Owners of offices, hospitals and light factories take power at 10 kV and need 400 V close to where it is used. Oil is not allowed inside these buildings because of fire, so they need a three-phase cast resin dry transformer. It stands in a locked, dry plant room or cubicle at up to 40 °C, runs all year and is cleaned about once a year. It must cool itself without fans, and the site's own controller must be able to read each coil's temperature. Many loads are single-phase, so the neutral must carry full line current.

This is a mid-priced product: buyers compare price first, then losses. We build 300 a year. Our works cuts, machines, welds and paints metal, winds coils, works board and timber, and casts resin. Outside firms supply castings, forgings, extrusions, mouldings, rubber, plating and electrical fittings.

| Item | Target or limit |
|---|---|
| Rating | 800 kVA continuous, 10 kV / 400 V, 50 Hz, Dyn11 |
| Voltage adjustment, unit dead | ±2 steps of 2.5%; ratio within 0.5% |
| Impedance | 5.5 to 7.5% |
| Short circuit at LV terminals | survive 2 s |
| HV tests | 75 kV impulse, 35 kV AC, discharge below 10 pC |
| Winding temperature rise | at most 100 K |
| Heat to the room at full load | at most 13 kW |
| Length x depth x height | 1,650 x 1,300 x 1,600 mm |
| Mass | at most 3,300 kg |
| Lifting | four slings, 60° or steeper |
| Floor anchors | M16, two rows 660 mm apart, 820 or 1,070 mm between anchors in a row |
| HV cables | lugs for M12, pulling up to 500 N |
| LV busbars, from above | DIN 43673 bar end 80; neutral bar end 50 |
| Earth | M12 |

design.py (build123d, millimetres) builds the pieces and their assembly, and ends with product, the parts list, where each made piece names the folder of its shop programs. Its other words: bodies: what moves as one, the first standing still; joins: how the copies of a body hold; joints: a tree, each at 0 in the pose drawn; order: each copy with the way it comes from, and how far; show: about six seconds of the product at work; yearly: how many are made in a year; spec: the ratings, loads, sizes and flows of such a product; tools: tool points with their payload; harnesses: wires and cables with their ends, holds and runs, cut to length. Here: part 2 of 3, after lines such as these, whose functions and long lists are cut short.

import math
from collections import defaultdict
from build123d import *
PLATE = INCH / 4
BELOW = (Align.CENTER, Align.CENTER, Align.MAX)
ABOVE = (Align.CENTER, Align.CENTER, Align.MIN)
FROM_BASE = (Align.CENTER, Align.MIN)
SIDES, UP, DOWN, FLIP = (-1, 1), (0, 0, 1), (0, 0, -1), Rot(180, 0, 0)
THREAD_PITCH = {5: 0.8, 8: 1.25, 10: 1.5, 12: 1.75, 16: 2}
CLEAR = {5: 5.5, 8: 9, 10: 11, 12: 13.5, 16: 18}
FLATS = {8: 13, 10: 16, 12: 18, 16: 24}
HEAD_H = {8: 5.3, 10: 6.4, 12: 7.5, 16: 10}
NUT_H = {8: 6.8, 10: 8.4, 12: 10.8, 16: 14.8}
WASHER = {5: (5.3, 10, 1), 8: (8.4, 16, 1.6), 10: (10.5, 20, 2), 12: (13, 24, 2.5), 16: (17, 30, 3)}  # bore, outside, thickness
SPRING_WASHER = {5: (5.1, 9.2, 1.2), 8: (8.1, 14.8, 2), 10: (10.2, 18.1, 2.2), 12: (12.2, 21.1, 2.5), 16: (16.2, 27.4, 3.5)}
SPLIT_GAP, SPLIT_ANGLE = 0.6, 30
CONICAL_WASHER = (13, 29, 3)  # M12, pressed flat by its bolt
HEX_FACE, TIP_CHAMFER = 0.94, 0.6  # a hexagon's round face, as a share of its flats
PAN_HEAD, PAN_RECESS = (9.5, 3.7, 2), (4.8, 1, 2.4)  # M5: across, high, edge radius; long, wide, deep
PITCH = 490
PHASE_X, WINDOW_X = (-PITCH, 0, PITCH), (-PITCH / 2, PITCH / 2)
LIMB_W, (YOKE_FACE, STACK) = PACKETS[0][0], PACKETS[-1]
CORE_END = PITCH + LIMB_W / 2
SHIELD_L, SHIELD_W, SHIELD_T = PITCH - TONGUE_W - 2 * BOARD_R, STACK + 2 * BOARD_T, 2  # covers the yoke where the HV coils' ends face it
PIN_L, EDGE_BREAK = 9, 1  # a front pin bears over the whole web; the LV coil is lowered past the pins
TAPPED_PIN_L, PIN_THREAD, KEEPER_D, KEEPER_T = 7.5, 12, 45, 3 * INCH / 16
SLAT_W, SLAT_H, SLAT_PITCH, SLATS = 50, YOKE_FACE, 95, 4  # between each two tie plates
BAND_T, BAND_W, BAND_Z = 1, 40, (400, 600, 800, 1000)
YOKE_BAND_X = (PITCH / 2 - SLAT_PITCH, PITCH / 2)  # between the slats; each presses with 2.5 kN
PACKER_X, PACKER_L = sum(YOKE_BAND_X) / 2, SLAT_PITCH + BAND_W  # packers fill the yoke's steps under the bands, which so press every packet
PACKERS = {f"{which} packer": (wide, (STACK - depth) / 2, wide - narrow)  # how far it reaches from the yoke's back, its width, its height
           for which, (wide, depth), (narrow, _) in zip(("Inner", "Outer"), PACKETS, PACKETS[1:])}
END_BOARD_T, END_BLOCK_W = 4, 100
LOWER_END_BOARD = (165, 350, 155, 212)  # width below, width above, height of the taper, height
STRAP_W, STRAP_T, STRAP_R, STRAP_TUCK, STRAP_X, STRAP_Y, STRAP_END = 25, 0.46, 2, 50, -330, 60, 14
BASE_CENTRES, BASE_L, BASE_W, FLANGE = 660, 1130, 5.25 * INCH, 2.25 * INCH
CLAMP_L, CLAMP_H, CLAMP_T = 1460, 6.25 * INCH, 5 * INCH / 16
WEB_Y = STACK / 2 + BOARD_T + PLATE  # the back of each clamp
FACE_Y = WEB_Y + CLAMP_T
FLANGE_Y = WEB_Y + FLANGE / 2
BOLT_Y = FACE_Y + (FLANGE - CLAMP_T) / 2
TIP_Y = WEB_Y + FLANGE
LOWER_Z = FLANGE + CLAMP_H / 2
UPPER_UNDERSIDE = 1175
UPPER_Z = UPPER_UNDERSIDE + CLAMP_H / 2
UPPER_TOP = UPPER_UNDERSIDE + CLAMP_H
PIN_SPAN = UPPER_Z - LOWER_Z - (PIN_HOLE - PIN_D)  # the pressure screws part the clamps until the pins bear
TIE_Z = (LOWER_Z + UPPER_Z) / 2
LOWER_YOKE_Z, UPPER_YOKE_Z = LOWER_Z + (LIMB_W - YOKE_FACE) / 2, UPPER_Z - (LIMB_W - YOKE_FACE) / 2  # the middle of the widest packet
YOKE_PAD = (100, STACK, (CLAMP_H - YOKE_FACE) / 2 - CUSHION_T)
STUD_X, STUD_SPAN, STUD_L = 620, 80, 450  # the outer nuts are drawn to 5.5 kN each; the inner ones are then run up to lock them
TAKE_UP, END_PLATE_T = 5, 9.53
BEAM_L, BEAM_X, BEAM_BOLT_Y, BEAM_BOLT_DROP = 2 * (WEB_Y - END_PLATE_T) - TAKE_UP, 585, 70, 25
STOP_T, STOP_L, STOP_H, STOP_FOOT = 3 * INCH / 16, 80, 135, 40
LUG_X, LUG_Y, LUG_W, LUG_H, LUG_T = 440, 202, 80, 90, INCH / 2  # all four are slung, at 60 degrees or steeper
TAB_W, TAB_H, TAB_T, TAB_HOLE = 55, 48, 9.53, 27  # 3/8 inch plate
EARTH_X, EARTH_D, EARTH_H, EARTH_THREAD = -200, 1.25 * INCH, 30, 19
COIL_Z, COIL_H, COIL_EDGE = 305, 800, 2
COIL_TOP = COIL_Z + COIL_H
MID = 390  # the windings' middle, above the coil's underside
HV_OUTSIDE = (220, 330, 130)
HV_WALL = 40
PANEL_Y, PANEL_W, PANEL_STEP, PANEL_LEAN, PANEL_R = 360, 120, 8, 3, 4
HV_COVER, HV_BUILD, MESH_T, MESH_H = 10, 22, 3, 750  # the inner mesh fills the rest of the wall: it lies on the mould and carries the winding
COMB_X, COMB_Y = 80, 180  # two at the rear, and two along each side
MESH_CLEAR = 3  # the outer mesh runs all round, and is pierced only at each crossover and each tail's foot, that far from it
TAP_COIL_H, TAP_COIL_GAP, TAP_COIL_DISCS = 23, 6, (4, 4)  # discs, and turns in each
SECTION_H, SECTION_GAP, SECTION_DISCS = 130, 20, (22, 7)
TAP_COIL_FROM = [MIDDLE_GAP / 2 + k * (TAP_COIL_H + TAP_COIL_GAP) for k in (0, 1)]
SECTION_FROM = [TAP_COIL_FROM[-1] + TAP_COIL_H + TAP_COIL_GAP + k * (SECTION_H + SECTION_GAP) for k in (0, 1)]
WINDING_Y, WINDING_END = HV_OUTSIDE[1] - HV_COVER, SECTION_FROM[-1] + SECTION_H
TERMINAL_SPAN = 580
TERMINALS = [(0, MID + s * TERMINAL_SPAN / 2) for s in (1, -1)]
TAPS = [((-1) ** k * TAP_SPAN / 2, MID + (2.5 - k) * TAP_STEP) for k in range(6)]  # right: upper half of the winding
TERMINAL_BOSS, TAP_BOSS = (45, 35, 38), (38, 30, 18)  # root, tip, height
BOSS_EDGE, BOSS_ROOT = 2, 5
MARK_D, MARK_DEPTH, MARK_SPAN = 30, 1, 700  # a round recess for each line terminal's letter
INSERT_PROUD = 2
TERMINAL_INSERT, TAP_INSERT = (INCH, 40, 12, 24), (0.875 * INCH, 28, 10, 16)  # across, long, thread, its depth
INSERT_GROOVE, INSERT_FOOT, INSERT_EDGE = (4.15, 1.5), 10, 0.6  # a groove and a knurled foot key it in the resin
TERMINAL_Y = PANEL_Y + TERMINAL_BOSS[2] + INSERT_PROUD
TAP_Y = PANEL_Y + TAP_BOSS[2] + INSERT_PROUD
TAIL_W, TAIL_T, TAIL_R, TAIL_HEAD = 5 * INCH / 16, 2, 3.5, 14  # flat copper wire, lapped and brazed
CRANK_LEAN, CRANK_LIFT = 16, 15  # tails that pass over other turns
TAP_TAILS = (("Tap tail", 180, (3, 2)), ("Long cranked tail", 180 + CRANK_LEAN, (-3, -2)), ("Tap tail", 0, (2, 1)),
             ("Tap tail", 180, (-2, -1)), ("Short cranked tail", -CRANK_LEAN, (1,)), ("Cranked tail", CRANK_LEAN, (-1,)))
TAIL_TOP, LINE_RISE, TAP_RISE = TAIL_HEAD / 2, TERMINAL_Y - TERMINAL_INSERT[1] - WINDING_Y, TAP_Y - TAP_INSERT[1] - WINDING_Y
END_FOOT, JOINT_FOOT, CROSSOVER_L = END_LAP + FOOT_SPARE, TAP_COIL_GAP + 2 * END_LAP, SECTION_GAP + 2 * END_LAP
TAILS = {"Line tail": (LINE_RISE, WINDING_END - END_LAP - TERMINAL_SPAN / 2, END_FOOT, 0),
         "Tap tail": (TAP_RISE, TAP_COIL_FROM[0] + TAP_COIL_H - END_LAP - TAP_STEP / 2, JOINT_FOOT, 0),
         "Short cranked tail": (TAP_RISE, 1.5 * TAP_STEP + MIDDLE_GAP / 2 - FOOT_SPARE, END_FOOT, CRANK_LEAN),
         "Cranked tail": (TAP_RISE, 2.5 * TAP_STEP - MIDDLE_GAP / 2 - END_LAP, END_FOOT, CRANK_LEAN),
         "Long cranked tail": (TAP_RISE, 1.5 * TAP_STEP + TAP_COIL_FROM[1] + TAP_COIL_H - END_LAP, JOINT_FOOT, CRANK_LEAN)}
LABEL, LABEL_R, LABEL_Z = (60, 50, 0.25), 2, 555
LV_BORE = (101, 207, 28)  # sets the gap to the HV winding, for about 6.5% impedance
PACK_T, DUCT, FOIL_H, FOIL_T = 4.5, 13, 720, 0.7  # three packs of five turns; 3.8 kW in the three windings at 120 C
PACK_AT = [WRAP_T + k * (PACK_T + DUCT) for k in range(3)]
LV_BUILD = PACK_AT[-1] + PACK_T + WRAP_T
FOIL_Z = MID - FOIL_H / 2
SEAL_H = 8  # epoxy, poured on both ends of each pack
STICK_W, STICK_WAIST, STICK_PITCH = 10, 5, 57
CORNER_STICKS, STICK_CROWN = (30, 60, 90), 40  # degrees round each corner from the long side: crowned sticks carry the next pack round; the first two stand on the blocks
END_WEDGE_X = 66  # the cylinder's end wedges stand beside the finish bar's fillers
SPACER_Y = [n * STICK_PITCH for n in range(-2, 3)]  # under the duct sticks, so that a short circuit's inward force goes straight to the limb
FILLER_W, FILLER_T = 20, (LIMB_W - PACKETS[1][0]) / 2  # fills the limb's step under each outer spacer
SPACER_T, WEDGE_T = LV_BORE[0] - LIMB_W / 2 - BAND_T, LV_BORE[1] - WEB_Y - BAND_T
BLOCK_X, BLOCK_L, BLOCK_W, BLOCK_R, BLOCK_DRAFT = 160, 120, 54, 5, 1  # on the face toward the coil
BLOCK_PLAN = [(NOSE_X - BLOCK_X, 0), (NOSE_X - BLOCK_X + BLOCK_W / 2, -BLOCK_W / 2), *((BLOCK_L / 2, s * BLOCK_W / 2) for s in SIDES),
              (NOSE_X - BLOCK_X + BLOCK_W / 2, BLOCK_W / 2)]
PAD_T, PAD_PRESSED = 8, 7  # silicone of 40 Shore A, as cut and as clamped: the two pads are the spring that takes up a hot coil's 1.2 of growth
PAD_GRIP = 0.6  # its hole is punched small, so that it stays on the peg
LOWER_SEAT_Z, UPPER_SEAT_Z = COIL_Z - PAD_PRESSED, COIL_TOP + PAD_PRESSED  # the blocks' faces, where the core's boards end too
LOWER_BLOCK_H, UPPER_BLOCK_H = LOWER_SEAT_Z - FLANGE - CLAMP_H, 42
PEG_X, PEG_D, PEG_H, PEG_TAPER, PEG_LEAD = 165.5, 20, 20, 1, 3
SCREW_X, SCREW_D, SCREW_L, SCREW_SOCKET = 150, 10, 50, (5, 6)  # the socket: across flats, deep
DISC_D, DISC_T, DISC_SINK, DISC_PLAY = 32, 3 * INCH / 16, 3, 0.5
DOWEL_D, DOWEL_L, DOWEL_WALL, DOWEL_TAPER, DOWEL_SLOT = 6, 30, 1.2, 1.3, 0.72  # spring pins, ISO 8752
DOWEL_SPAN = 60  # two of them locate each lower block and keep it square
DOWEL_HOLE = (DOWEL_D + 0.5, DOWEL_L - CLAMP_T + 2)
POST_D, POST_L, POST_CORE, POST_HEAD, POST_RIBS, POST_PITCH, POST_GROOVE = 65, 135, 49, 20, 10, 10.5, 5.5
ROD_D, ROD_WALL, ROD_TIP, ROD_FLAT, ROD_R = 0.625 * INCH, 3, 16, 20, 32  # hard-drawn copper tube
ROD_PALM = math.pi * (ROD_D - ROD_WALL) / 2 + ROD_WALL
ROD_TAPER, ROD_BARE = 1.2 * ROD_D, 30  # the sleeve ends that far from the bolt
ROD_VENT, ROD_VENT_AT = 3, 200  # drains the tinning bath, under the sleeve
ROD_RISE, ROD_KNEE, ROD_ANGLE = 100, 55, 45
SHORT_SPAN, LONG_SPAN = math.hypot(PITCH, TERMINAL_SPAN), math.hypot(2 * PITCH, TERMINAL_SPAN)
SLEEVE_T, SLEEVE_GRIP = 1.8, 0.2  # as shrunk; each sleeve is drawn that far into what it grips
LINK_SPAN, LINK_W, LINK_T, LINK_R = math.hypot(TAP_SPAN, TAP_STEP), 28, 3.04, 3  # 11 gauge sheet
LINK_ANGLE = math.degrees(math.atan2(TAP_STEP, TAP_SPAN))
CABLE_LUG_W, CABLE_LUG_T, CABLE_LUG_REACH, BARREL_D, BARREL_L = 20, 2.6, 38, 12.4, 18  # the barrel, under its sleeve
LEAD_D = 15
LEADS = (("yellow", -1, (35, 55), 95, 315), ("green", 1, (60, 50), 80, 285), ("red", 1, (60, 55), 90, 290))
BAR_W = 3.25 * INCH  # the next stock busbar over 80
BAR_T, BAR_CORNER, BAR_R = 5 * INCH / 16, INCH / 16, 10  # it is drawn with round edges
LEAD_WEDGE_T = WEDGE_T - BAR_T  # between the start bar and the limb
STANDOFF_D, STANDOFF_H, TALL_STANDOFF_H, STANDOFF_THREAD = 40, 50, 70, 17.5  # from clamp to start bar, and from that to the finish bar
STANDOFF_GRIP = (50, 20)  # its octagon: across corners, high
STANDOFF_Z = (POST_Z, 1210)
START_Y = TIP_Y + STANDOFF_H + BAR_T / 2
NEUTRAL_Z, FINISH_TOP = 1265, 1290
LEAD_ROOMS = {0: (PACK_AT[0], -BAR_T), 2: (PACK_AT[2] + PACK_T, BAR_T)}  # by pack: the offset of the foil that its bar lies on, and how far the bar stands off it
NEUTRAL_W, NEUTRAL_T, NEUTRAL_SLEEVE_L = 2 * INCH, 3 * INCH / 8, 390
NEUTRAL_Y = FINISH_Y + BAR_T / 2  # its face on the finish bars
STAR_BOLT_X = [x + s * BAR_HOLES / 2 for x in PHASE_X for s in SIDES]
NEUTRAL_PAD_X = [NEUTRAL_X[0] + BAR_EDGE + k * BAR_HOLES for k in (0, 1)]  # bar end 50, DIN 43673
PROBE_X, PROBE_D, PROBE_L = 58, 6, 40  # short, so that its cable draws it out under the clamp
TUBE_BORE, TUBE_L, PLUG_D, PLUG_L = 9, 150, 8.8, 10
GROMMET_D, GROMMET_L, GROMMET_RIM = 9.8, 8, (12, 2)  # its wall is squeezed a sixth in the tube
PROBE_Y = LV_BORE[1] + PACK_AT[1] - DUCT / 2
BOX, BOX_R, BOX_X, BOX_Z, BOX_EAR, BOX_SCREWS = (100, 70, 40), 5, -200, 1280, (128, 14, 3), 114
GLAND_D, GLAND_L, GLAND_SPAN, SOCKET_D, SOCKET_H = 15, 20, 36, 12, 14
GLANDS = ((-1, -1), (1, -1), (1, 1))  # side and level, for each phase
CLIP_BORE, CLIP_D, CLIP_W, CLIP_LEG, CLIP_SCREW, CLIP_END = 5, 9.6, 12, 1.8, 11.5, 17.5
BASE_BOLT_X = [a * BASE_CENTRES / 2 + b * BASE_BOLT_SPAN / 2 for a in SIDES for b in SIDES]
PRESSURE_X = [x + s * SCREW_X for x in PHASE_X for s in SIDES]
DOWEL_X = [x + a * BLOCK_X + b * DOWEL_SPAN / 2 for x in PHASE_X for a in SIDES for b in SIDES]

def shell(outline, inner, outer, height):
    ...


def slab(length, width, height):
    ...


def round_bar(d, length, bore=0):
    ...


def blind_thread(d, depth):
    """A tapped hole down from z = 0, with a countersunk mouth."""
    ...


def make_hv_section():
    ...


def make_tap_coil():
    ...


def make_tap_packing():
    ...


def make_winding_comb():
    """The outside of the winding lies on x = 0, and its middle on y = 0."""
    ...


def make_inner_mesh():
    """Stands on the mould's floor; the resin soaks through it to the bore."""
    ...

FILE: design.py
def make_outer_mesh():
    laps = [(at, CROSSOVER_L) for at in CROSSOVER_AT]
    for kind, at in zip(TAIL_KINDS, LINE_TAIL_AT + TAP_TAIL_AT):
        *_, (drop, _), (toe, _) = tail_path(kind)
        heel = drop - TAIL_T / 2
        laps.append((at * Pos(0, (heel + toe) / 2), toe - heel))
    with BuildPart() as mesh:
        add(shell(HV_OUTSIDE, -HV_COVER, MESH_T - HV_COVER, MESH_H))
        for at, length in laps:
            with Locations(MESH_AT.inverse() * at):
                Box(TAIL_W + 2 * MESH_CLEAR, length + 2 * MESH_CLEAR, 4 * MESH_T, mode=Mode.SUBTRACT)
    return mesh.part


def insert_body(d, length):
    with BuildPart() as body:
        Cylinder(d / 2, length, align=BELOW)
        chamfer(body.edges().filter_by(GeomType.CIRCLE), INSERT_EDGE)
        with BuildSketch(Plane.XY.offset(INSERT_FOOT - length)):
            Circle(d / 2)
            Circle(d / 2 - INSERT_GROOVE[1], mode=Mode.SUBTRACT)
        extrude(amount=INSERT_GROOVE[0], mode=Mode.SUBTRACT)
    return body.part


def brass_insert(d, length, thread, depth):
    with BuildPart() as piece:
        add(insert_body(d, length))
        add(blind_thread(thread, depth), mode=Mode.SUBTRACT)
    return piece.part


def make_terminal_insert():
    return brass_insert(*TERMINAL_INSERT)


def make_tap_insert():
    return brass_insert(*TAP_INSERT)


def tail_path(kind):
    """The middle line (y, z) of a strip whose head lies under its insert and whose foot lies on z = 0; on a long way there it runs clear over the turns."""
    rise, start, foot, lean = TAILS[kind]
    heel, toe = (along / math.cos(math.radians(lean)) for along in (start, start + foot))
    drop, top = heel - TAIL_R, rise - TAIL_T / 2
    way = [(TAIL_TOP, top), (TAIL_TOP, CRANK_LIFT), (drop, CRANK_LIFT)] if drop > TAIL_HEAD else [(drop, top)]
    return [(-TAIL_TOP, top), *way, (drop, TAIL_T / 2), (toe, TAIL_T / 2)]


def bent_strip(points):
    with BuildPart() as strip:
        with BuildLine(Plane.YZ) as path:
            FilletPolyline(*points, radius=TAIL_R)
        with BuildSketch(Plane((0, *points[0]), x_dir=(1, 0, 0), z_dir=(0, 1, 0))):
            Rectangle(TAIL_W, TAIL_T)
        sweep(path=path.line)
    return strip.part


def make_line_tail():
    return bent_strip(tail_path("Line tail"))


def make_tap_tail():
    return bent_strip(tail_path("Tap tail"))


def make_short_cranked_tail():
    return bent_strip(tail_path("Short cranked tail"))


def make_cranked_tail():
    return bent_strip(tail_path("Cranked tail"))


def make_long_cranked_tail():
    return bent_strip(tail_path("Long cranked tail"))


def make_crossover():
    return slab(TAIL_W, CROSSOVER_L, TAIL_T)


def facing(side, x, y, z, turn=0):
    """A place y from the middle plane, at the front (side -1) or rear (1); its z looks outward and its y up."""
    return Plane((x, side * y, z), x_dir=(-side, 0, 0), z_dir=(0, side, 0)).location * Rot(0, 0, turn)


def front(x, y, z, turn=0):
    return facing(-1, x, y, z, turn)


def rear(x, y, z, turn=0):
    return facing(1, x, y, z, turn)


# Places of what is cast in, from the middle of the coil's underside
TAP_COIL_AT = {half * n: Pos(0, 0, MID + half * z - TAP_COIL_H * (half < 0)) for half in SIDES for n, z in enumerate(TAP_COIL_FROM, 1)}
SECTION_AT = {half * n: Pos(0, 0, MID + half * z - SECTION_H * (half < 0)) for half in SIDES for n, z in enumerate(SECTION_FROM, 3)}
CROSSED = ((-4, -3), (3, 4))
CROSSOVER_AT = [front(0, WINDING_Y, MID + half * (SECTION_FROM[1] - SECTION_GAP / 2)) for half in SIDES]
MESH_AT = Pos(0, 0, MID - MESH_H / 2)
COMB_AT = [*(Location((a * (HV_OUTSIDE[0] - HV_COVER), b * COMB_Y, MID), (90, 90 - 90 * a, 0)) for a in SIDES for b in SIDES),
           *(Location((a * COMB_X, WINDING_Y, MID), (90, 90, 0)) for a in SIDES)]
LINE_TAIL_AT = [front(x, WINDING_Y, z, heading) for (x, z), heading in zip(TERMINALS, (0, 180))]
TERMINAL_AT = [front(x, TERMINAL_Y, z) for x, z in TERMINALS]
TAP_AT = [front(x, TAP_Y, z) for x, z in TAPS]
TAP_TAIL_AT = [front(x, WINDING_Y, z, heading) for (x, z), (_, heading, _) in zip(TAPS, TAP_TAILS)]
TAIL_KINDS = ["Line tail"] * len(TERMINALS) + [kind for kind, *_ in TAP_TAILS]


def hv_conductors():
    tails = {kind: bent_strip(tail_path(kind)) for kind, *_ in TAP_TAILS}
    return {"Section": (make_hv_section(), list(SECTION_AT.values())), "Tap coil": (make_tap_coil(), list(TAP_COIL_AT.values())),
            "Crossover": (make_crossover(), CROSSOVER_AT), "Line tail": (make_line_tail(), LINE_TAIL_AT),
            **{kind: (shape, [at for at, (piece, *_) in zip(TAP_TAIL_AT, TAP_TAILS) if piece == kind]) for kind, shape in tails.items()}}


def hv_insulation():
    return {"Inner mesh": (make_inner_mesh(), [Location()]), "Outer mesh": (make_outer_mesh(), [MESH_AT]), "Comb": (make_winding_comb(), COMB_AT),
            "Tap packing": (make_tap_packing(), list(TAP_COIL_AT.values()))}


def make_hv_casting():
    w, d, r = HV_OUTSIDE
    root, centre = Vector(PANEL_W / 2 + PANEL_LEAN, PANEL_STEP - PANEL_Y), Vector(w - r, r - d)
    blend = centre + (root - centre).normalized().rotate(Axis.Z, math.degrees(math.acos(r / (root - centre).length))) * r
    half_panel = [(PANEL_W / 2, -PANEL_Y), (root.X, root.Y), (blend.X, blend.Y)]
    with BuildPart() as casting:
        with BuildSketch() as plan:
            with BuildLine():
                Polyline((0, -PANEL_Y), *half_panel)
                RadiusArc(half_panel[-1], (w, r - d), -r)
                Line((w, r - d), (w, d - r))
                RadiusArc((w, d - r), (w - r, d), -r)
                Line((w - r, d), (0, d))
                mirror(about=Plane.YZ)
            make_face()
            fillet([v for v in plan.vertices() if v.Y < -d and abs(v.X) > PANEL_W / 4], PANEL_R)
            RectangleRounded(2 * (w - HV_WALL), 2 * (d - HV_WALL), r - HV_WALL, mode=Mode.SUBTRACT)
        extrude(amount=COIL_H)
        fillet(casting.edges().filter_by(Plane.XY), COIL_EDGE)
        for spots, (root_d, tip_d, height) in ((TERMINALS, TERMINAL_BOSS), (TAPS, TAP_BOSS)):
            with Locations([front(x, PANEL_Y, z) for x, z in spots]):
                Cone(root_d / 2, tip_d / 2, height, align=ABOVE)
            rims = casting.edges(Select.LAST).filter_by(GeomType.CIRCLE).group_by(Axis.Y)
            fillet(rims[0], BOSS_EDGE)
            fillet(rims[-1], BOSS_ROOT)
        with Locations([front(0, PANEL_Y, MID + s * MARK_SPAN / 2) for s in SIDES]):
            Cone(MARK_D / 2 - MARK_DEPTH, MARK_D / 2, MARK_DEPTH, align=BELOW, mode=Mode.SUBTRACT)
        rooms = [*hv_conductors().values(), *hv_insulation().values(), (insert_body(*TERMINAL_INSERT[:2]), TERMINAL_AT), (insert_body(*TAP_INSERT[:2]), TAP_AT)]
        for room, spots in rooms:
            with Locations(spots):
                add(room, mode=Mode.SUBTRACT)
    return casting.part


def make_tap_label():
    with BuildPart() as label:
        with BuildSketch():
            RectangleRounded(*LABEL[:2], LABEL_R)
        extrude(amount=LABEL[2])
    return label.part


# ---- Blocks: the face toward the coil lies on z = 0, and +x points away from the limb

def block_face():
    with BuildSketch() as plan:
        Polygon(*BLOCK_PLAN, align=None)
        fillet(plan.vertices(), BLOCK_R)
    return plan.sketch


def block(height):
    with BuildPart() as piece:
        extrude(block_face(), amount=-height, taper=BLOCK_DRAFT)
        with Locations((PEG_X - BLOCK_X, 0)):
            Cone(PEG_D / 2, PEG_D / 2 - PEG_TAPER, PEG_H, align=ABOVE)
        chamfer(piece.edges().group_by(Axis.Z)[-1], PEG_LEAD)
    return piece.part


def make_lower_block():
    with BuildPart() as piece:
        add(block(LOWER_BLOCK_H))
        with Locations([Pos(s * DOWEL_SPAN / 2, 0, -LOWER_BLOCK_H) * FLIP for s in SIDES]):
            CounterSinkHole(DOWEL_HOLE[0] / 2, DOWEL_HOLE[0] / 2 + EDGE_BREAK, DOWEL_HOLE[1])
    return piece.part


def make_upper_block():
    with BuildPart() as piece:
        add(block(UPPER_BLOCK_H))
        with Locations((SCREW_X - BLOCK_X, 0, -UPPER_BLOCK_H)):
            Cylinder((DISC_D + DISC_PLAY) / 2, DISC_SINK, align=ABOVE, mode=Mode.SUBTRACT)
    return piece.part


def make_block_pad():
    with BuildPart() as pad:
        extrude(block_face(), amount=PAD_T)
        with Locations((PEG_X - BLOCK_X, 0)):
            Hole((PEG_D - PAD_GRIP) / 2)
    return pad.part


def make_pressure_disc():
    return round_bar(DISC_D, DISC_T)


# ---- HV connections

POST_INSERT_AT = [Rot(180, 0, 0), Pos(0, 0, POST_L + INSERT_PROUD)]


def make_post_insulator():
    with BuildPart() as post:
        with BuildSketch(Plane.XZ) as profile:
            Rectangle(POST_D / 2, POST_L, align=(Align.MIN, Align.MIN))
            with Locations([(POST_D / 2, POST_L - POST_HEAD - POST_GROOVE / 2 - k * POST_PITCH) for k in range(POST_RIBS)]):
                SlotOverall(POST_D - POST_CORE, POST_GROOVE, mode=Mode.SUBTRACT)
            fillet(profile.vertices().group_by(Axis.X)[-1], BOSS_EDGE)
        revolve(axis=Axis.Z)
        room = insert_body(*TERMINAL_INSERT[:2])
        with Locations(POST_INSERT_AT):
            add(room, mode=Mode.SUBTRACT)
    return post.part


def rod_envelope(span, rise, grow):
    """The outside of a delta rod between its flat ends, grown all round."""
    neck = span / 2 - ROD_FLAT - ROD_TAPER
    knee = span / 2 - ROD_KNEE
    crown = knee - rise / math.tan(math.radians(ROD_ANGLE))
    d = ROD_D + 2 * grow
    with BuildPart() as body:
        with BuildLine(Plane.XZ) as path:
            if rise:
                FilletPolyline((-neck, 0), (-knee, 0), (-crown, rise), (crown, rise), (knee, 0), (neck, 0), radius=ROD_R)
            else:
                Line((-neck, 0), (neck, 0))
        with BuildSketch(Plane.YZ.offset(-neck)):
            Circle(d / 2)
        sweep(path=path.line)
        for s in SIDES:
            with BuildSketch(Plane.YZ.offset(s * neck)):
                RectangleRounded(d + 0.1, d + 0.1, d / 2)
            with BuildSketch(Plane.YZ.offset(s * (neck + ROD_TAPER))):
                RectangleRounded(ROD_PALM + 2 * grow, max(2 * (ROD_WALL + grow), 0.3), max(grow, 0) + 0.1)
            loft()
    return body.part


def delta_rod(span, rise):
    with BuildPart() as rod:
        add(rod_envelope(span, rise, 0))
        add(rod_envelope(span, rise, -ROD_WALL), mode=Mode.SUBTRACT)
        with BuildSketch():
            SlotOverall(span + 2 * ROD_TIP, ROD_PALM)
            Rectangle(span - 2 * ROD_FLAT, 2 * ROD_PALM, mode=Mode.SUBTRACT)
            with GridLocations(span, 0, 2, 1):
                Circle(CLEAR[12] / 2, mode=Mode.SUBTRACT)
        extrude(amount=ROD_WALL, both=True)
        with Locations([(s * (span / 2 - ROD_VENT_AT), 0, rise) for s in SIDES]):
            Cylinder(ROD_VENT / 2, ROD_D, rotation=(90, 0, 0), mode=Mode.SUBTRACT)
    return rod.part


def rod_sleeve(span, rise):
    with BuildPart() as sleeve:
        add(rod_envelope(span, rise, SLEEVE_T))
        add(rod_envelope(span, rise, -SLEEVE_GRIP), mode=Mode.SUBTRACT)
        Box(span - 2 * ROD_BARE, span, span, mode=Mode.INTERSECT)
    return sleeve.part


def make_short_rod():
    return delta_rod(SHORT_SPAN, 0)


def make_long_rod():
    return delta_rod(LONG_SPAN, ROD_RISE)


def make_short_rod_sleeve():
    return rod_sleeve(SHORT_SPAN, 0)


def make_long_rod_sleeve():
    return rod_sleeve(LONG_SPAN, ROD_RISE)


def make_tap_link():
    with BuildPart() as link:
        with BuildSketch():
            RectangleRounded(LINK_SPAN + LINK_W, LINK_W, LINK_R)
            with GridLocations(LINK_SPAN, 0, 2, 1):
                Circle(CLEAR[10] / 2, mode=Mode.SUBTRACT)
        extrude(amount=LINK_T)
    return link.part


# ---- Bought parts

def hexagon(flats, height):
    face, corner = HEX_FACE * flats / 2, flats / math.sqrt(3) + 0.1
    drop = (corner - face) * math.tan(math.radians(30))
    with BuildPart() as head:
        with BuildSketch():
            RegularPolygon(flats / 2, 6, major_radius=False)
        extrude(amount=height)
        with BuildSketch(Plane.XZ):
            Polygon((0, 0), (face, 0), (corner, drop), (corner, height - drop), (face, height), (0, height), align=None)
        revolve(axis=Axis.Z, mode=Mode.INTERSECT)
    return head.part


def make_bolt(d, length):
    with BuildPart() as bolt:
        Cylinder(d / 2, length, align=BELOW)
        chamfer(bolt.edges().sort_by(Axis.Z)[0], TIP_CHAMFER)
        add(hexagon(FLATS[d], HEAD_H[d]))
    return bolt.part


def make_nut(d):
    with BuildPart() as nut:
        add(hexagon(FLATS[d], NUT_H[d]))
        Cylinder(d / 2, NUT_H[d], align=ABOVE, mode=Mode.SUBTRACT)
    return nut.part


def make_washer(d):
    bore, outside, thickness = WASHER[d]
    return round_bar(outside, thickness, bore)


def make_spring_washer(d):
    bore, outside, thickness = SPRING_WASHER[d]
    with BuildPart() as washer:
        add(round_bar(outside, thickness, bore))
        with Locations(Location((outside / 2, 0, thickness / 2), (SPLIT_ANGLE, 0, 0))):
            Box(outside / 2, SPLIT_GAP, 4 * thickness, mode=Mode.SUBTRACT)
    return washer.part


def make_conical_washer():
    bore, outside, thickness = CONICAL_WASHER
    return round_bar(outside, thickness, bore)


def make_stud(d, length):
    with BuildPart() as stud:
        Cylinder(d / 2, length, align=BELOW)
        chamfer(stud.edges().filter_by(GeomType.CIRCLE), TIP_CHAMFER)
    return stud.part


def make_pressure_screw():
    with BuildPart() as screw:
        add(make_stud(SCREW_D, SCREW_L))
        with BuildSketch():
            RegularPolygon(SCREW_SOCKET[0] / 2, 6, major_radius=False)
        extrude(amount=-SCREW_SOCKET[1], mode=Mode.SUBTRACT)
    return screw.part


def make_spring_pin():
    with BuildPart() as pin:
        Cylinder(DOWEL_D / 2, DOWEL_L, align=BELOW)
        chamfer(pin.edges().filter_by(GeomType.CIRCLE), DOWEL_TAPER, DOWEL_WALL / 2)
        Cylinder(DOWEL_D / 2 - DOWEL_WALL, DOWEL_L, align=BELOW, mode=Mode.SUBTRACT)
        with Locations((0, -DOWEL_D / 2)):
            Box(DOWEL_SLOT, DOWEL_D, DOWEL_L, align=BELOW, mode=Mode.SUBTRACT)
    return pin.part


def make_pan_screw(length):
    across, high, edge = PAN_HEAD
    with BuildPart() as screw:
        Cylinder(across / 2, high, align=ABOVE)
        fillet(screw.edges().sort_by(Axis.Z)[-1], edge)
        Cylinder(5 / 2, length, align=BELOW)
        with BuildSketch(Plane.XY.offset(high)):
            for turn in (0, 90):
                Rectangle(*PAN_RECESS[:2], rotation=turn)
        extrude(amount=-PAN_RECESS[2], mode=Mode.SUBTRACT)
    return screw.part


def make_cable_lug():
    throat = Plane.YZ.offset(CABLE_LUG_REACH - BARREL_L)
    with BuildPart() as lug:
        with BuildSketch():
            Circle(CABLE_LUG_W / 2)
            Rectangle(WASHER[12][1] / 2 + 1, CABLE_LUG_W, align=(Align.MIN, Align.CENTER))
            Circle(WASHER[12][0] / 2, mode=Mode.SUBTRACT)
        extrude(amount=CABLE_LUG_T)
        with BuildSketch(Plane.YZ.offset(WASHER[12][1] / 2 + 1)):
            RectangleRounded(CABLE_LUG_W, CABLE_LUG_T, 0.5, align=FROM_BASE)
        with BuildSketch(throat):
            with Locations((0, BARREL_D / 2)):
                RectangleRounded(BARREL_D - 0.2, BARREL_D - 0.2, BARREL_D / 2 - 0.2)
        loft()
        with BuildSketch(throat):
            Circle(BARREL_D / 2, align=FROM_BASE)  # pressed solid with the strands
        extrude(amount=BARREL_L)
    return lug.part


def make_lug_sleeve():
    return round_bar(LEAD_D, BARREL_L, BARREL_D - 2 * SLEEVE_GRIP)  # ends with the barrel, where the lead's insulation begins


def make_standoff(height):
    with BuildPart() as post:
        Cylinder(STANDOFF_D / 2, height, align=ABOVE)
        with BuildSketch(Plane.XY.offset(height / 2)):
            RegularPolygon(STANDOFF_GRIP[0] / 2, 8)
        extrude(amount=STANDOFF_GRIP[1] / 2, both=True)
        with Locations((0, 0, 0), (0, 0, height)):
            Cylinder(10 / 2, 2 * STANDOFF_THREAD, mode=Mode.SUBTRACT)
    return post.part


def make_probe():
    return round_bar(PROBE_D, PROBE_L)


def make_probe_grommet():
    with BuildPart() as grommet:  # slit along one side, so that it goes round the cable
        Cylinder(GROMMET_D / 2, GROMMET_L, align=BELOW)
        chamfer(grommet.edges().sort_by(Axis.Z)[0], EDGE_BREAK)
        Cylinder(GROMMET_RIM[0] / 2, GROMMET_RIM[1], align=ABOVE)
        Hole(CLIP_BORE / 2)
    return grommet.part


def make_probe_box():
    with BuildPart() as box:
        with BuildSketch():
            RectangleRounded(*BOX[:2], BOX_R)
        extrude(amount=BOX[2])
        with BuildSketch():
            SlotOverall(*BOX_EAR[:2])
            with GridLocations(BOX_SCREWS, 0, 2, 1):
                Circle(CLEAR[5] / 2, mode=Mode.SUBTRACT)
        extrude(amount=BOX_EAR[2])
        with Locations([(-side * (BOX[0] + GLAND_L) / 2, level * GLAND_SPAN / 2, BOX[2] / 3) for side, level in GLANDS]):
            Cylinder(GLAND_D / 2, GLAND_L, rotation=(0, 90, 0))
        with Locations((0, 0, BOX[2])):
            Cylinder(SOCKET_D / 2, SOCKET_H, align=ABOVE)  # M12 socket for the controller's cable
    return box.part


def make_cable_clip():
    with BuildPart() as clip:
        with BuildSketch(Plane.YZ):
            Circle(CLIP_D / 2, align=FROM_BASE)
            Rectangle(CLIP_END, CLIP_LEG, align=(Align.MAX, Align.MIN))
            with Locations((0, CLIP_D / 2)):
                Circle(CLIP_BORE / 2, mode=Mode.SUBTRACT)
        extrude(amount=CLIP_W / 2, both=True)
        with Locations((0, -CLIP_SCREW)):
            Cylinder(CLEAR[5] / 2, CLIP_LEG, align=ABOVE, mode=Mode.SUBTRACT)
    return clip.part


# ---- Where each copy goes, what joins it, and in which order

LIFT = 1300  # the crane's stroke over the limbs
CLAMP_SLIDE = 45  # an upper clamp is lowered that far out, and slides onto its pins: the rear one under the earth strap
places, joins, order = defaultdict(list), [], []


def place(piece, at):
    places[piece].append(at)
    return f"{piece}-{len(places[piece])}"


def outward(at):
    return [round(v, 6) for v in at.z_axis.direction]


def put(copies, way, travel=60):
    return {"put": [copies] if isinstance(copies, str) else list(copies), "from": list(way), "travel": travel}


def formed(copies, how):
    return {"put": [copies] if isinstance(copies, str) else list(copies), "in_place": how}


def join(copies, base, how):
    joins.extend([copy, base, how] for copy in ([copies] if isinstance(copies, str) else copies))


def channel_way(seat, off):
    """The way out from a seat in a clamp's channel: off the seat, aside past the LV bar and away from the lifting lugs' ribs, out of the channel, and up."""
    aside = -BAR_W if seat.position.X < -BAR_W else BAR_W
    return [[off * v for v in outward(seat)], [aside, 0, 0], [0, math.copysign(1.25 * FLANGE, seat.position.Y), 0], [0, 0, 300]]


def stack(steps, seat, d, *parts, travel=20, in_channel=False):
    """Lays washers, nuts and a bolt (given by its length) on a seat, one on the other; gives their names."""
    heights = {"Washer": WASHER[d][2], "Brass washer": WASHER[d][2], "Spring washer": SPRING_WASHER[d][2], "Conical washer": CONICAL_WASHER[2],
               "Nut": NUT_H[d], "Brass nut": NUT_H[d]}
    names, z, way = [], 0, outward(seat)
    for part in parts:
        names.append(place(f"{part} M{d}" if part in heights else f"Bolt M{d}x{part}", seat * Pos(0, 0, z)))
        if not in_channel:
            steps.append(put(names[-1], way, max(2 * d, travel) if part in heights else part + 1))
        z += heights.get(part, 0)
    if in_channel:  # the bolt comes along the channel with its washers on
        path = channel_way(seat, parts[-1] - z + 1)
        steps += [{"group": names[-1], "steps": [put(name, [-v for v in way]) for name in reversed(names)]}, {"put": ["@" + names[-1]], "path": path}]
    return names


LOCKED = ("Washer", "Spring washer")


def yoke_end(side, x, z):
    """A place at the left (-1) or right (1) end of a yoke; its z looks outward and its y up."""
    return Plane((side * x, 0, z), x_dir=(0, side, 0), z_dir=(side, 0, 0)).location


def yoke_board(steps, piece, yoke, side, z):
    """A yoke's board, with slats on the line of the clamp's bolts, and packers that reach into the yoke's steps."""
    board = place(piece, facing(side, 0, STACK / 2, z))
    inward = math.copysign(1, COIL_Z - z)
    back = z - inward * LIMB_W / 2
    slats = [place("Yoke slat", facing(side, x + (k - (SLATS - 1) / 2) * SLAT_PITCH, WEB_Y - PLATE, back + inward * YOKE_FACE / 2)) for x in WINDOW_X for k in range(SLATS)]
    packers = [[place(packer, Pos(end * PACKER_X, side * (STACK - width) / 2, back + inward * (reach - height / 2) - height / 2)) for end in SIDES]
               for packer, (reach, width, height) in PACKERS.items()]
    for row in (slats, *packers):
        join(row, board, "glue")
    join(board, yoke, "glue")  # by the core's epoxy coat
    steps.append({"group": board, "steps": [put(board, UP), put(slats, (0, side, 0)), *[put(row, (0, -side, 0)) for row in packers]]})
    return board


def band_yoke(steps, yoke, boards, z):
    """In each window, a shield on the face toward the coils, and two bands round it, the yoke and both boards, wound while cramps hold the stack pressed."""
    inward = math.copysign(1, COIL_Z - z)
    for end, x in zip(SIDES, WINDOW_X):
        shield = place("Yoke shield", Pos(x, 0, z + inward * LIMB_W / 2) * Rot(90 - 90 * inward, 0, 0))
        bands = [place("Yoke band", yoke_end(1, end * at, z + inward * SHIELD_T / 2)) for at in YOKE_BAND_X]
        for band in bands:
            join([yoke, shield, *boards], band, "glue")  # the tape's resin cures onto them
        steps += [put(shield, (0, -1, 0), 2 * SHIELD_W), formed(bands, "wound")]


def bond_ties(steps, end):
    """Bolts the three rear tie plates to the web of the lower (-1) or upper (1) clamp, on bare, greased faces."""
    z = TIE_Z + end * PIN_SPAN / 2
    for x in PHASE_X:
        seat = rear(x, FACE_Y, z)
        steps.append({"put": [place("Pin keeper", seat)], "path": channel_way(seat, 20)})
        stack(steps, seat * Pos(0, 0, KEEPER_T), PIN_THREAD, "Conical washer", 20, in_channel=True)

def lay_core():
    """Lower yoke and limbs, banded with their tie plates and drawn between the lower clamps."""
    yoke = place("Lower yoke", Pos(0, 0, LOWER_YOKE_Z))
    limbs = [place("Outer limb" if x else "Middle limb", Pos(x, 0, LOWER_YOKE_Z) * Rot(0, 0, 180 * (x < 0))) for x in PHASE_X]
    join(limbs, yoke, "glue")  # the epoxy coat bonds the laps
    steps = [put(yoke, UP), put(limbs, UP, 200)]  # stacked flat, sheet by sheet, and stood up once clamped
    ties, boards = defaultdict(list), []
    for side in SIDES:
        out = (0, side, 0)
        boards.append(yoke_board(steps, "Lower yoke board", yoke, side, LOWER_YOKE_Z))
        steps.append(put("@" + boards[-1], out))
        for x, limb in zip(PHASE_X, limbs):
            strip = place("Limb board", facing(side, x, STACK / 2, COIL_Z + COIL_H / 2))
            tie = place("Rear tie plate" if side > 0 else "Tie plate", facing(side, x, WEB_Y, TIE_Z))
            pins = [place("Tapped tie pin" if side > 0 else "Tie pin", facing(side, x, WEB_Y, TIE_Z + s * PIN_SPAN / 2)) for s in SIDES]
            join(strip, limb, "glue")
            join(pins, tie, "weld")
            ties[limb].append(tie)
            steps += [put(strip, out), {"group": tie, "steps": [put(tie, UP), put(pins, (0, -1, 0))]}, put("@" + tie, out)]
    for x, limb in zip(PHASE_X, limbs):
        for side in SIDES:
            fillers = [place("Step filler", Pos(x + side * (LIMB_W - FILLER_T) / 2, s * SPACER_Y[-1], COIL_Z)) for s in SIDES]
            join(fillers, limb, "glue")
            steps.append(put(fillers, UP, LIFT))
        bands = [place("Limb band", Pos(x, 0, z)) for z in BAND_Z]
        for under in (limb, *ties[limb]):
            join(bands, under, "glue")
        steps.append(formed(bands, "wound"))
    band_yoke(steps, yoke, boards, LOWER_YOKE_Z)
    studs = [(end * STUD_X, LOWER_Z + s * STUD_SPAN / 2) for end in SIDES for s in SIDES]
    for end, limb, pair in zip(SIDES, limbs[::2], (studs[:2], studs[2:])):
        board = place("Lower end board", yoke_end(end, CORE_END, LOWER_SEAT_Z - LOWER_END_BOARD[3]))
        join(board, limb, "glue")
        stop = place("Stop plate", Pos(end * STUD_X, 0, LOWER_Z) * Rot(0, 0, 90 - 90 * end))
        aside = [put(stop, UP), put([place("Clamp stud", front(x, STUD_L / 2, z)) for x, z in pair], (0, -1, 0), STUD_L)]
        for x, z in pair:
            for side in SIDES:
                for y in (STOP_T / 2, WEB_Y - NUT_H[16]):
                    stack(aside, facing(side, x, y, z), 16, "Nut", travel=STUD_L / 2)
        steps += [put(board, (end, 0, 0)), {"group": stop, "steps": aside}, put("@" + stop, (end, 0, 0))]
    clamps = [place("Lower clamp", facing(side, 0, WEB_Y, LOWER_Z)) for side in SIDES]
    boss = place("Earth boss", rear(EARTH_X, FACE_Y + EARTH_H, LOWER_Z))
    join(boss, clamps[1], "weld")
    steps += [put(clamps[0], (0, -1, 0)), {"group": clamps[1], "steps": [put(clamps[1], UP), put(boss, (0, 1, 0))]}, put("@" + clamps[1], (0, 1, 0))]
    for x, z in studs:
        for side in SIDES:
            stack(steps, facing(side, x, FACE_Y, z), 16, *LOCKED, "Nut")
    bond_ties(steps, -1)
    for side, clamp in zip(SIDES, clamps):
        dowels = [place("Spring pin", Pos(x, side * FLANGE_Y, FLANGE + CLAMP_H - CLAMP_T + DOWEL_L)) for x in DOWEL_X]
        join(dowels, clamp, "press")
        steps.append(put(dowels, UP))
    return steps


def lay_base():
    """The base is bolted on from below, while the core hangs on the crane."""
    for side in SIDES:
        x = side * BASE_CENTRES / 2
        base = place("Base channel", Plane((x, 0, FLANGE), x_dir=(0, 1, 0), z_dir=DOWN).location)
        pad, cushion = place("Yoke pad", Pos(x, 0, FLANGE)), place("Yoke cushion", Pos(x, 0, FLANGE + YOKE_PAD[2]))
        join([base, cushion], pad, "glue")
        order.extend([{"group": base, "steps": [put(base, UP), put(pad, UP), put(cushion, UP)]}, put("@" + base, DOWN)])
    for x in BASE_BOLT_X:
        for side in SIDES:
            stack(order, Pos(x, side * BOLT_Y, FLANGE - PLATE) * FLIP, 16, 45)
            stack(order, Pos(x, side * BOLT_Y, FLANGE + CLAMP_T), 16, *LOCKED, "Nut")
    stack(order, places["Earth boss"][0], 12, *LOCKED, 20)


def lay_blocks(piece, z, turn):
    """Four blocks to each coil end, each with its pad."""
    for x in PHASE_X:
        for s in SIDES:
            for side in SIDES:
                at = Pos(x + s * BLOCK_X, side * FLANGE_Y, z) * Rot(turn, 0, 90 - 90 * s)
                support, pad = place(piece, at), place("Block pad", at)
                order.extend([{"group": support, "steps": [put(support, UP), put(pad, outward(at))]}, put("@" + support, UP)])


def lay_hv_coil(x):
    """Four sections and four tap coils in series, parted in the middle, where the tap link closes the winding."""
    at, ahead = Pos(x, 0, COIL_Z), (0, -1, 0)
    inner, outer = place("Inner mesh", at), place("Outer mesh", at * MESH_AT)
    combs = [place("Winding comb", at * spot) for spot in COMB_AT]
    packings = [place("Tap packing", at * spot) for spot in TAP_COIL_AT.values()]
    coils = {n: place(piece, at * spot) for piece, spots in (("HV section", SECTION_AT), ("Tap coil", TAP_COIL_AT)) for n, spot in spots.items()}
    crossovers = [place("Crossover", at * spot) for spot in CROSSOVER_AT]
    tails = [place(piece, at * spot) for piece, spot in zip(TAIL_KINDS, LINE_TAIL_AT + TAP_TAIL_AT)]
    inserts = [place("Terminal insert", at * spot) for spot in TERMINAL_AT] + [place("Tap insert", at * spot) for spot in TAP_AT]
    casting = place("HV casting", at)
    label = place("Tap label", at * front(0, PANEL_Y, LABEL_Z))
    for wire, pair in zip(crossovers, CROSSED):
        join([coils[n] for n in pair], wire, "solder")  # brazed by torch to the two end turns that face each other, over a ceramic shield; the mesh is dry glass
    for tail, socket, lapped in zip(tails, inserts, [(4,), (-4,), *(lapped for *_, lapped in TAP_TAILS)]):
        join([socket, *(coils[n] for n in lapped)], tail, "solder")  # brazed by torch: its foot to the bared end turns, and its insert once the mesh is on
    join(combs, inner, "glue")
    for part in (inner, outer, *combs, *packings, *coils.values(), *crossovers, *tails, *inserts):
        join(casting, part, "overmould")
    join(label, casting, "glue")
    steps = [put(inner, UP), *[put(comb, outward(spot * Rot(0, 90, 0))) for comb, spot in zip(combs, COMB_AT)],
             formed(packings, "wound"), formed(coils.values(), "wound"), put(crossovers, ahead), put(tails, ahead),
             formed(outer, "wound"), put(inserts, ahead), formed(casting, "poured"), put(label, ahead)]
    order.extend([{"group": casting, "steps": steps}, put("@" + casting, UP, LIFT)])


PACKS, BARRIERS = ("Inner", "Middle", "Outer"), [f"{nth} barrier" for nth in ("First", "Second", "Third", "Fourth")]
SEALS = {DOWN: [f"{pack} end seal" for pack in PACKS], UP: ["Start seal", "Middle end seal", "Finish seal"]}


def lay_lv_coil(k, x):
    """Three packs of foil between two bars, each pack shut in by prepreg and sealed at both ends."""
    at = Pos(x, 0, COIL_Z)
    start, finish = place("Start bar", at), place("Finish bar", at)
    winding = place("LV winding", at * Pos(0, 0, FOIL_Z))
    wraps = [place("Inner wrap", at), place("Outer wrap", at)]
    barriers = [place(piece, at) for piece in BARRIERS]
    edges, seals = [], {UP: [], DOWN: []}
    for n, pack in enumerate(PACKS):
        for end, z, way, face in (("bottom", SEAL_H, DOWN, Pos(0, 0, SEAL_H) * Rot(0, 180, 0)), ("top", FOIL_Z + FOIL_H, UP, Pos(0, 0, COIL_H - SEAL_H))):
            edges.append(place(f"{pack} {end} edge", at * Pos(0, 0, z)))
            seals[way].append(place(SEALS[way][n], at * face))
            join(seals[way][-1], edges[-1], "glue")
    bedding = []
    for side, (foil_at, bulge), cover in zip(SIDES, LEAD_ROOMS.values(), wraps):
        foil = at * Pos(0, LV_BORE[1] + foil_at)
        foot = place("Foot filler", foil * Pos(0, bulge / 2, SEAL_H))
        tapers = [place("Lead filler", foil * Plane((s * BAR_W / 2, 0, COIL_H / 2), x_dir=(s, 0, 0), z_dir=(0, 0, s * side)).location) for s in SIDES]
        join([foot, *tapers], cover, "glue")  # the prepreg cures onto them, and they close the floor of each seal's trough
        bedding += [put(foot, (0, side, 0)), put(tapers, (0, side, 0))]
    sticks = []
    for duct, wall in zip((a - DUCT / 2 for a in PACK_AT[1:]), barriers[::2]):
        row = [place("Duct stick", at * Pos(s * (LV_BORE[0] + duct), n * STICK_PITCH) * Rot(0, 0, 90)) for s in SIDES for n in range(-3, 4)]
        row += [place("Duct stick", at * Pos(n * STICK_PITCH / 2, s * (LV_BORE[1] + duct))) for s in SIDES for n in SIDES]
        row += [place("Corner stick", at * Pos(a * (LV_BORE[0] - LV_BORE[2]), b * (LV_BORE[1] - LV_BORE[2])) * Rot(0, 0, a * (b * angle - 90)) * Pos(0, LV_BORE[2] + duct))
                for a in SIDES for b in SIDES for angle in CORNER_STICKS]
        join(row, wall, "glue")
        sticks += row
    tube, plug = (place(piece, Pos(x + PROBE_X, PROBE_Y, COIL_TOP - TUBE_L)) for piece in ("Probe tube", "Tube plug"))
    sleeves = [place(f"{LEADS[k][0].capitalize()} {lead} sleeve", at) for lead in ("bar", "finish")]
    join([start, finish], winding, "weld")  # TIG, each end of the foil along its bar's middle line, clear of the prepreg, and dressed flush
    join([*wraps, *barriers, *edges], winding, "glue")  # the prepreg cures onto them
    join([plug, barriers[0]], tube, "glue")
    flanks, ends = [at * Rot(0, 0, 90 * a) for a in SIDES], [at * Rot(0, 0, 180), at]  # the y of each looks away from the limb
    inner = [place("Spacer bar", flank * Pos(y, LV_BORE[0] - SPACER_T / 2)) for flank in flanks for y in SPACER_Y]
    inner += [place(piece, end * Pos(a * STICK_PITCH / 2, WEB_Y + BAND_T + t / 2))
              for piece, end, t in zip(("Wedge bar", "Lead wedge"), ends, (WEDGE_T, LEAD_WEDGE_T)) for a in SIDES]
    outer = [place("Wedge bar", end * Pos(a * END_WEDGE_X, LV_BORE[1] + LV_BUILD + WEDGE_T / 2)) for end in ends for a in SIDES]
    outer += [place("Wedge bar", flank * Pos(a * 2 * STICK_PITCH, LV_BORE[0] + LV_BUILD + WEDGE_T / 2)) for flank in flanks for a in SIDES]
    join(inner, wraps[0], "glue")
    join(outer, wraps[1], "glue")
    # Foil, edges, prepreg, sticks and tube go onto the mandrel together, pack by pack
    steps = [put(start, UP), formed(winding, "wound"), put(finish, (0, 1, 0)), formed(edges, "wound"), *bedding, formed([*wraps, *barriers], "wound"),
             put(sticks, DOWN, LIFT), {"group": tube, "steps": [put(tube, UP), put(plug, DOWN)]}, put("@" + tube, UP, LIFT),
             formed(seals[DOWN], "poured"), formed(seals[UP], "poured"), formed(sleeves, "threaded")]
    order.extend([put(place("Insulating cylinder", at), UP, LIFT), {"group": winding, "steps": steps}, put("@" + winding, UP, LIFT),
                  put(inner, UP, LIFT), put(outer, UP, LIFT)])


def lay_top():
    """Top yoke with its earth strap, upper blocks, clamps with their pressure screws, and end beams."""
    yoke = place("Upper yoke", Pos(0, 0, UPPER_YOKE_Z))
    join(["Outer limb-1", "Middle limb-1", "Outer limb-2"], yoke, "glue")  # the epoxy coat bonds the laps
    strap = place("Earth strap", Plane((STRAP_X, STRAP_Y, UPPER_TOP + STRAP_T), x_dir=(0, 1, 0), z_dir=(-1, 0, 0)).location)
    boards = [yoke_board(order, "Upper yoke board", yoke, side, UPPER_YOKE_Z) for side in SIDES]
    order.extend(put("@" + board, UP, 250) for board in boards)
    # The yoke is laced in a few sheets at a time, and the strap is laid between two of them while they are loose; bands and clamps then grip it
    order.extend([{"group": yoke, "steps": [put(yoke, UP), put(strap, UP)]}, put("@" + yoke, UP, 250)])
    band_yoke(order, yoke, boards, UPPER_YOKE_Z)
    disc_z = UPPER_SEAT_Z + UPPER_BLOCK_H - DISC_SINK
    lay_blocks("Upper block", UPPER_SEAT_Z, 180)
    order.append(put([place("Pressure disc", Pos(x, side * FLANGE_Y, disc_z)) for x in PRESSURE_X for side in SIDES], UP))
    for side, piece in zip(SIDES, ("Upper front clamp", "Upper rear clamp")):
        clamp = place(piece, facing(side, 0, WEB_Y, UPPER_Z))
        lugs = [place("Lifting lug", facing(side, s * LUG_X, LUG_Y, UPPER_TOP)) for s in SIDES]
        tabs = [place("Insulator tab", facing(side, x, TIP_Y - TAB_T / 2, UPPER_TOP - CLAMP_T, 180)) for x in PHASE_X]
        ribs = [place("Lug rib", facing(side, s * LUG_X, FACE_Y, UPPER_TOP - CLAMP_T)) for s in SIDES]
        join(lugs + ribs + tabs, clamp, "weld")
        order.extend([{"group": clamp, "steps": [put(clamp, UP), put(lugs, UP), put(ribs, (0, side, 0)), put(tabs, (0, side, 0))]},
                      {"put": ["@" + clamp], "path": [[0, side * CLAMP_SLIDE, 0], [0, 0, 300]]}])
    for end in SIDES:
        middle = Pos(0, TAKE_UP / 2)
        at = middle * yoke_end(end, BEAM_X, UPPER_Z)
        beam = place("End beam", at)
        plates = [place("End plate", middle * facing(side, end * BEAM_X, (BEAM_L + END_PLATE_T) / 2, UPPER_Z, 90 + 90 * side * end)) for side in SIDES]
        join(plates, beam, "weld")
        steps = [put(beam, UP), *[put(plate, (0, side, 0)) for plate, side in zip(plates, SIDES)]]
        board, packing = place("Upper end board", at), place("End block", yoke_end(end, CORE_END, UPPER_YOKE_Z))
        join(packing, board, "glue")
        steps.append(put(board, (-end, 0, 0)))
        for s in SIDES:
            hole = at * Pos(s * BEAM_BOLT_Y, -BEAM_BOLT_DROP)
            stack(steps, hole * Pos(0, 0, -END_BOARD_T) * FLIP, 12, "Washer", 35)
            stack(steps, hole * Pos(0, 0, PLATE), 12, *LOCKED, "Nut")
        order.extend([{"group": beam, "steps": [*steps, put(packing, (-end, 0, 0))]}, put("@" + beam, (end, 0, 0), 200)])
        for side, length, nuts in ((1, 45, ["Nut"]), (-1, 65, ["Nut", "Nut"])):
            for z in (UPPER_Z + s * STUD_SPAN / 2 for s in SIDES):
                stack(order, facing(side, end * STUD_X, FACE_Y, z), 16, "Washer", length)
                stack(order, middle * facing(side, end * STUD_X, BEAM_L / 2, z) * FLIP, 16, *LOCKED, *nuts, travel=length - 15)
    for side in SIDES:
        order.append(put([place(f"Nut M{SCREW_D}", Pos(x, side * FLANGE_Y, UPPER_UNDERSIDE) * FLIP) for x in PRESSURE_X], (0, side, 0)))
        order.append(put([place("Pressure screw", Pos(x, side * FLANGE_Y, disc_z + DISC_T + SCREW_L)) for x in PRESSURE_X], UP, 35))
    bond_ties(order, 1)
    stack(order, Pos(STRAP_X, FLANGE_Y, UPPER_TOP + STRAP_T), 8, "Washer", 25)
    stack(order, Pos(STRAP_X, FLANGE_Y, UPPER_TOP - CLAMP_T) * FLIP, 8, *LOCKED, "Nut")


def lay_lv_bars():
    """Each start bar stands off the clamp, and each finish bar off its start bar; the neutral bar joins the finishes."""
    for x in PHASE_X:
        for piece, height, y, z, under in (("Standoff", STANDOFF_H, TIP_Y, STANDOFF_Z[0], TAB_T), ("Tall standoff", TALL_STANDOFF_H, START_Y + BAR_T / 2, STANDOFF_Z[1], BAR_T)):
            order.append(put(place(piece, rear(x, y, z)), (1, 0, 0), 80))
            stack(order, rear(x, y - under, z) * FLIP, 10, *LOCKED, 25, in_channel=y == TIP_Y)
            stack(order, rear(x, y + height + BAR_T, z), 10, *LOCKED, 25)
    neutral = place("Neutral bar", front(0, -NEUTRAL_Y - NEUTRAL_T, NEUTRAL_Z))
    sleeves = [place("Neutral sleeve", yoke_end(1, x, NEUTRAL_Z) * Pos(NEUTRAL_Y + NEUTRAL_T / 2, 0)) for x in WINDOW_X]
    join(sleeves, neutral, "press")  # shrunk on hot
    order.extend([{"group": neutral, "steps": [put(neutral, UP), formed(sleeves, "threaded")]}, put("@" + neutral, (0, 1, 0)),
                  put(place("Star pad", rear(PITCH, NEUTRAL_Y + NEUTRAL_T, NEUTRAL_Z)), (0, 1, 0)),
                  put(place("Neutral riser", rear(sum(NEUTRAL_PAD_X) / 2, NEUTRAL_Y + NEUTRAL_T, NEUTRAL_Z)), (0, 1, 0))])
    for x in STAR_BOLT_X:
        pad, length = (BAR_T, 50) if x in STAR_BOLT_X[-2:] else (0, 40)
        stack(order, rear(x, NEUTRAL_Y - BAR_T, NEUTRAL_Z) * FLIP, 12, "Conical washer", length)
        stack(order, rear(x, NEUTRAL_Y + NEUTRAL_T + pad, NEUTRAL_Z), 12, "Conical washer", "Nut")
    for x in NEUTRAL_PAD_X:
        stack(order, rear(x, NEUTRAL_Y, NEUTRAL_Z) * FLIP, 12, "Conical washer", 40)
        stack(order, rear(x, NEUTRAL_Y + 2 * NEUTRAL_T, NEUTRAL_Z), 12, "Conical washer", "Nut")


bodies, joints, harnesses = {"frame": []}, [], []
BOLT_OUT, BOLT_SLACK = 12 * 360, 360


def lay_tap_link(x, phase):
    link = place("Tap link", front(x, TAP_Y, COIL_Z + MID, LINK_ANGLE))
    order.append(put(link, (0, -1, 0)))
    free, pivot = (front(x + a, TAP_Y + LINK_T, COIL_Z + b) for a, b in TAPS[2:4])
    tap_bolt = stack(order, free, 10, *LOCKED, 20)
    washer, _, pivot_bolt = stack(order, pivot, 10, *LOCKED, 20)
    bodies.update({f"link {phase}": [link], f"tap bolt {phase}": tap_bolt, f"pivot bolt {phase}": [pivot_bolt]})
    screw = {"type": "screw", "axis": [0, -1, 0], "pitch": THREAD_PITCH[10], "comes_out": True, "range": [0, BOLT_OUT]}
    joints.extend([
        {"name": f"pivot bolt {phase}", "on": "frame", "moves": f"pivot bolt {phase}", "at": list(pivot.position), **screw},
        # The link swings between two of its five places; for the others both bolts come out and it is lifted across
        {"name": f"link {phase}", "type": "hinge", "on": "frame", "moves": f"link {phase}", "at": list(pivot.position), "axis": [0, 1, 0],
         "after": {f"tap bolt {phase}": BOLT_OUT, f"pivot bolt {phase}": BOLT_SLACK}, "holds_by": [washer, link]},
        {"name": f"tap bolt {phase}", "on": "frame", "moves": f"tap bolt {phase}", "at": list(free.position), **screw}])


def lay_delta():
    for piece, x, run in (("Short rod", -PITCH / 2, PITCH), ("Short rod", PITCH / 2, PITCH), ("Long rod", 0, -2 * PITCH)):
        at = front(x, TERMINAL_Y + ROD_WALL, COIL_Z + MID, math.degrees(math.atan(TERMINAL_SPAN / run)))
        rod, sleeve = place(piece, at), place(piece + " sleeve", at)
        order.extend([{"group": rod, "steps": [put(rod, UP), formed(sleeve, "threaded")]}, put("@" + rod, (0, -1, 0))])
    for x in PHASE_X:
        stack(order, front(x, TERMINAL_Y + 2 * ROD_WALL, COIL_Z + TERMINALS[1][1]), 12, *LOCKED, 25)
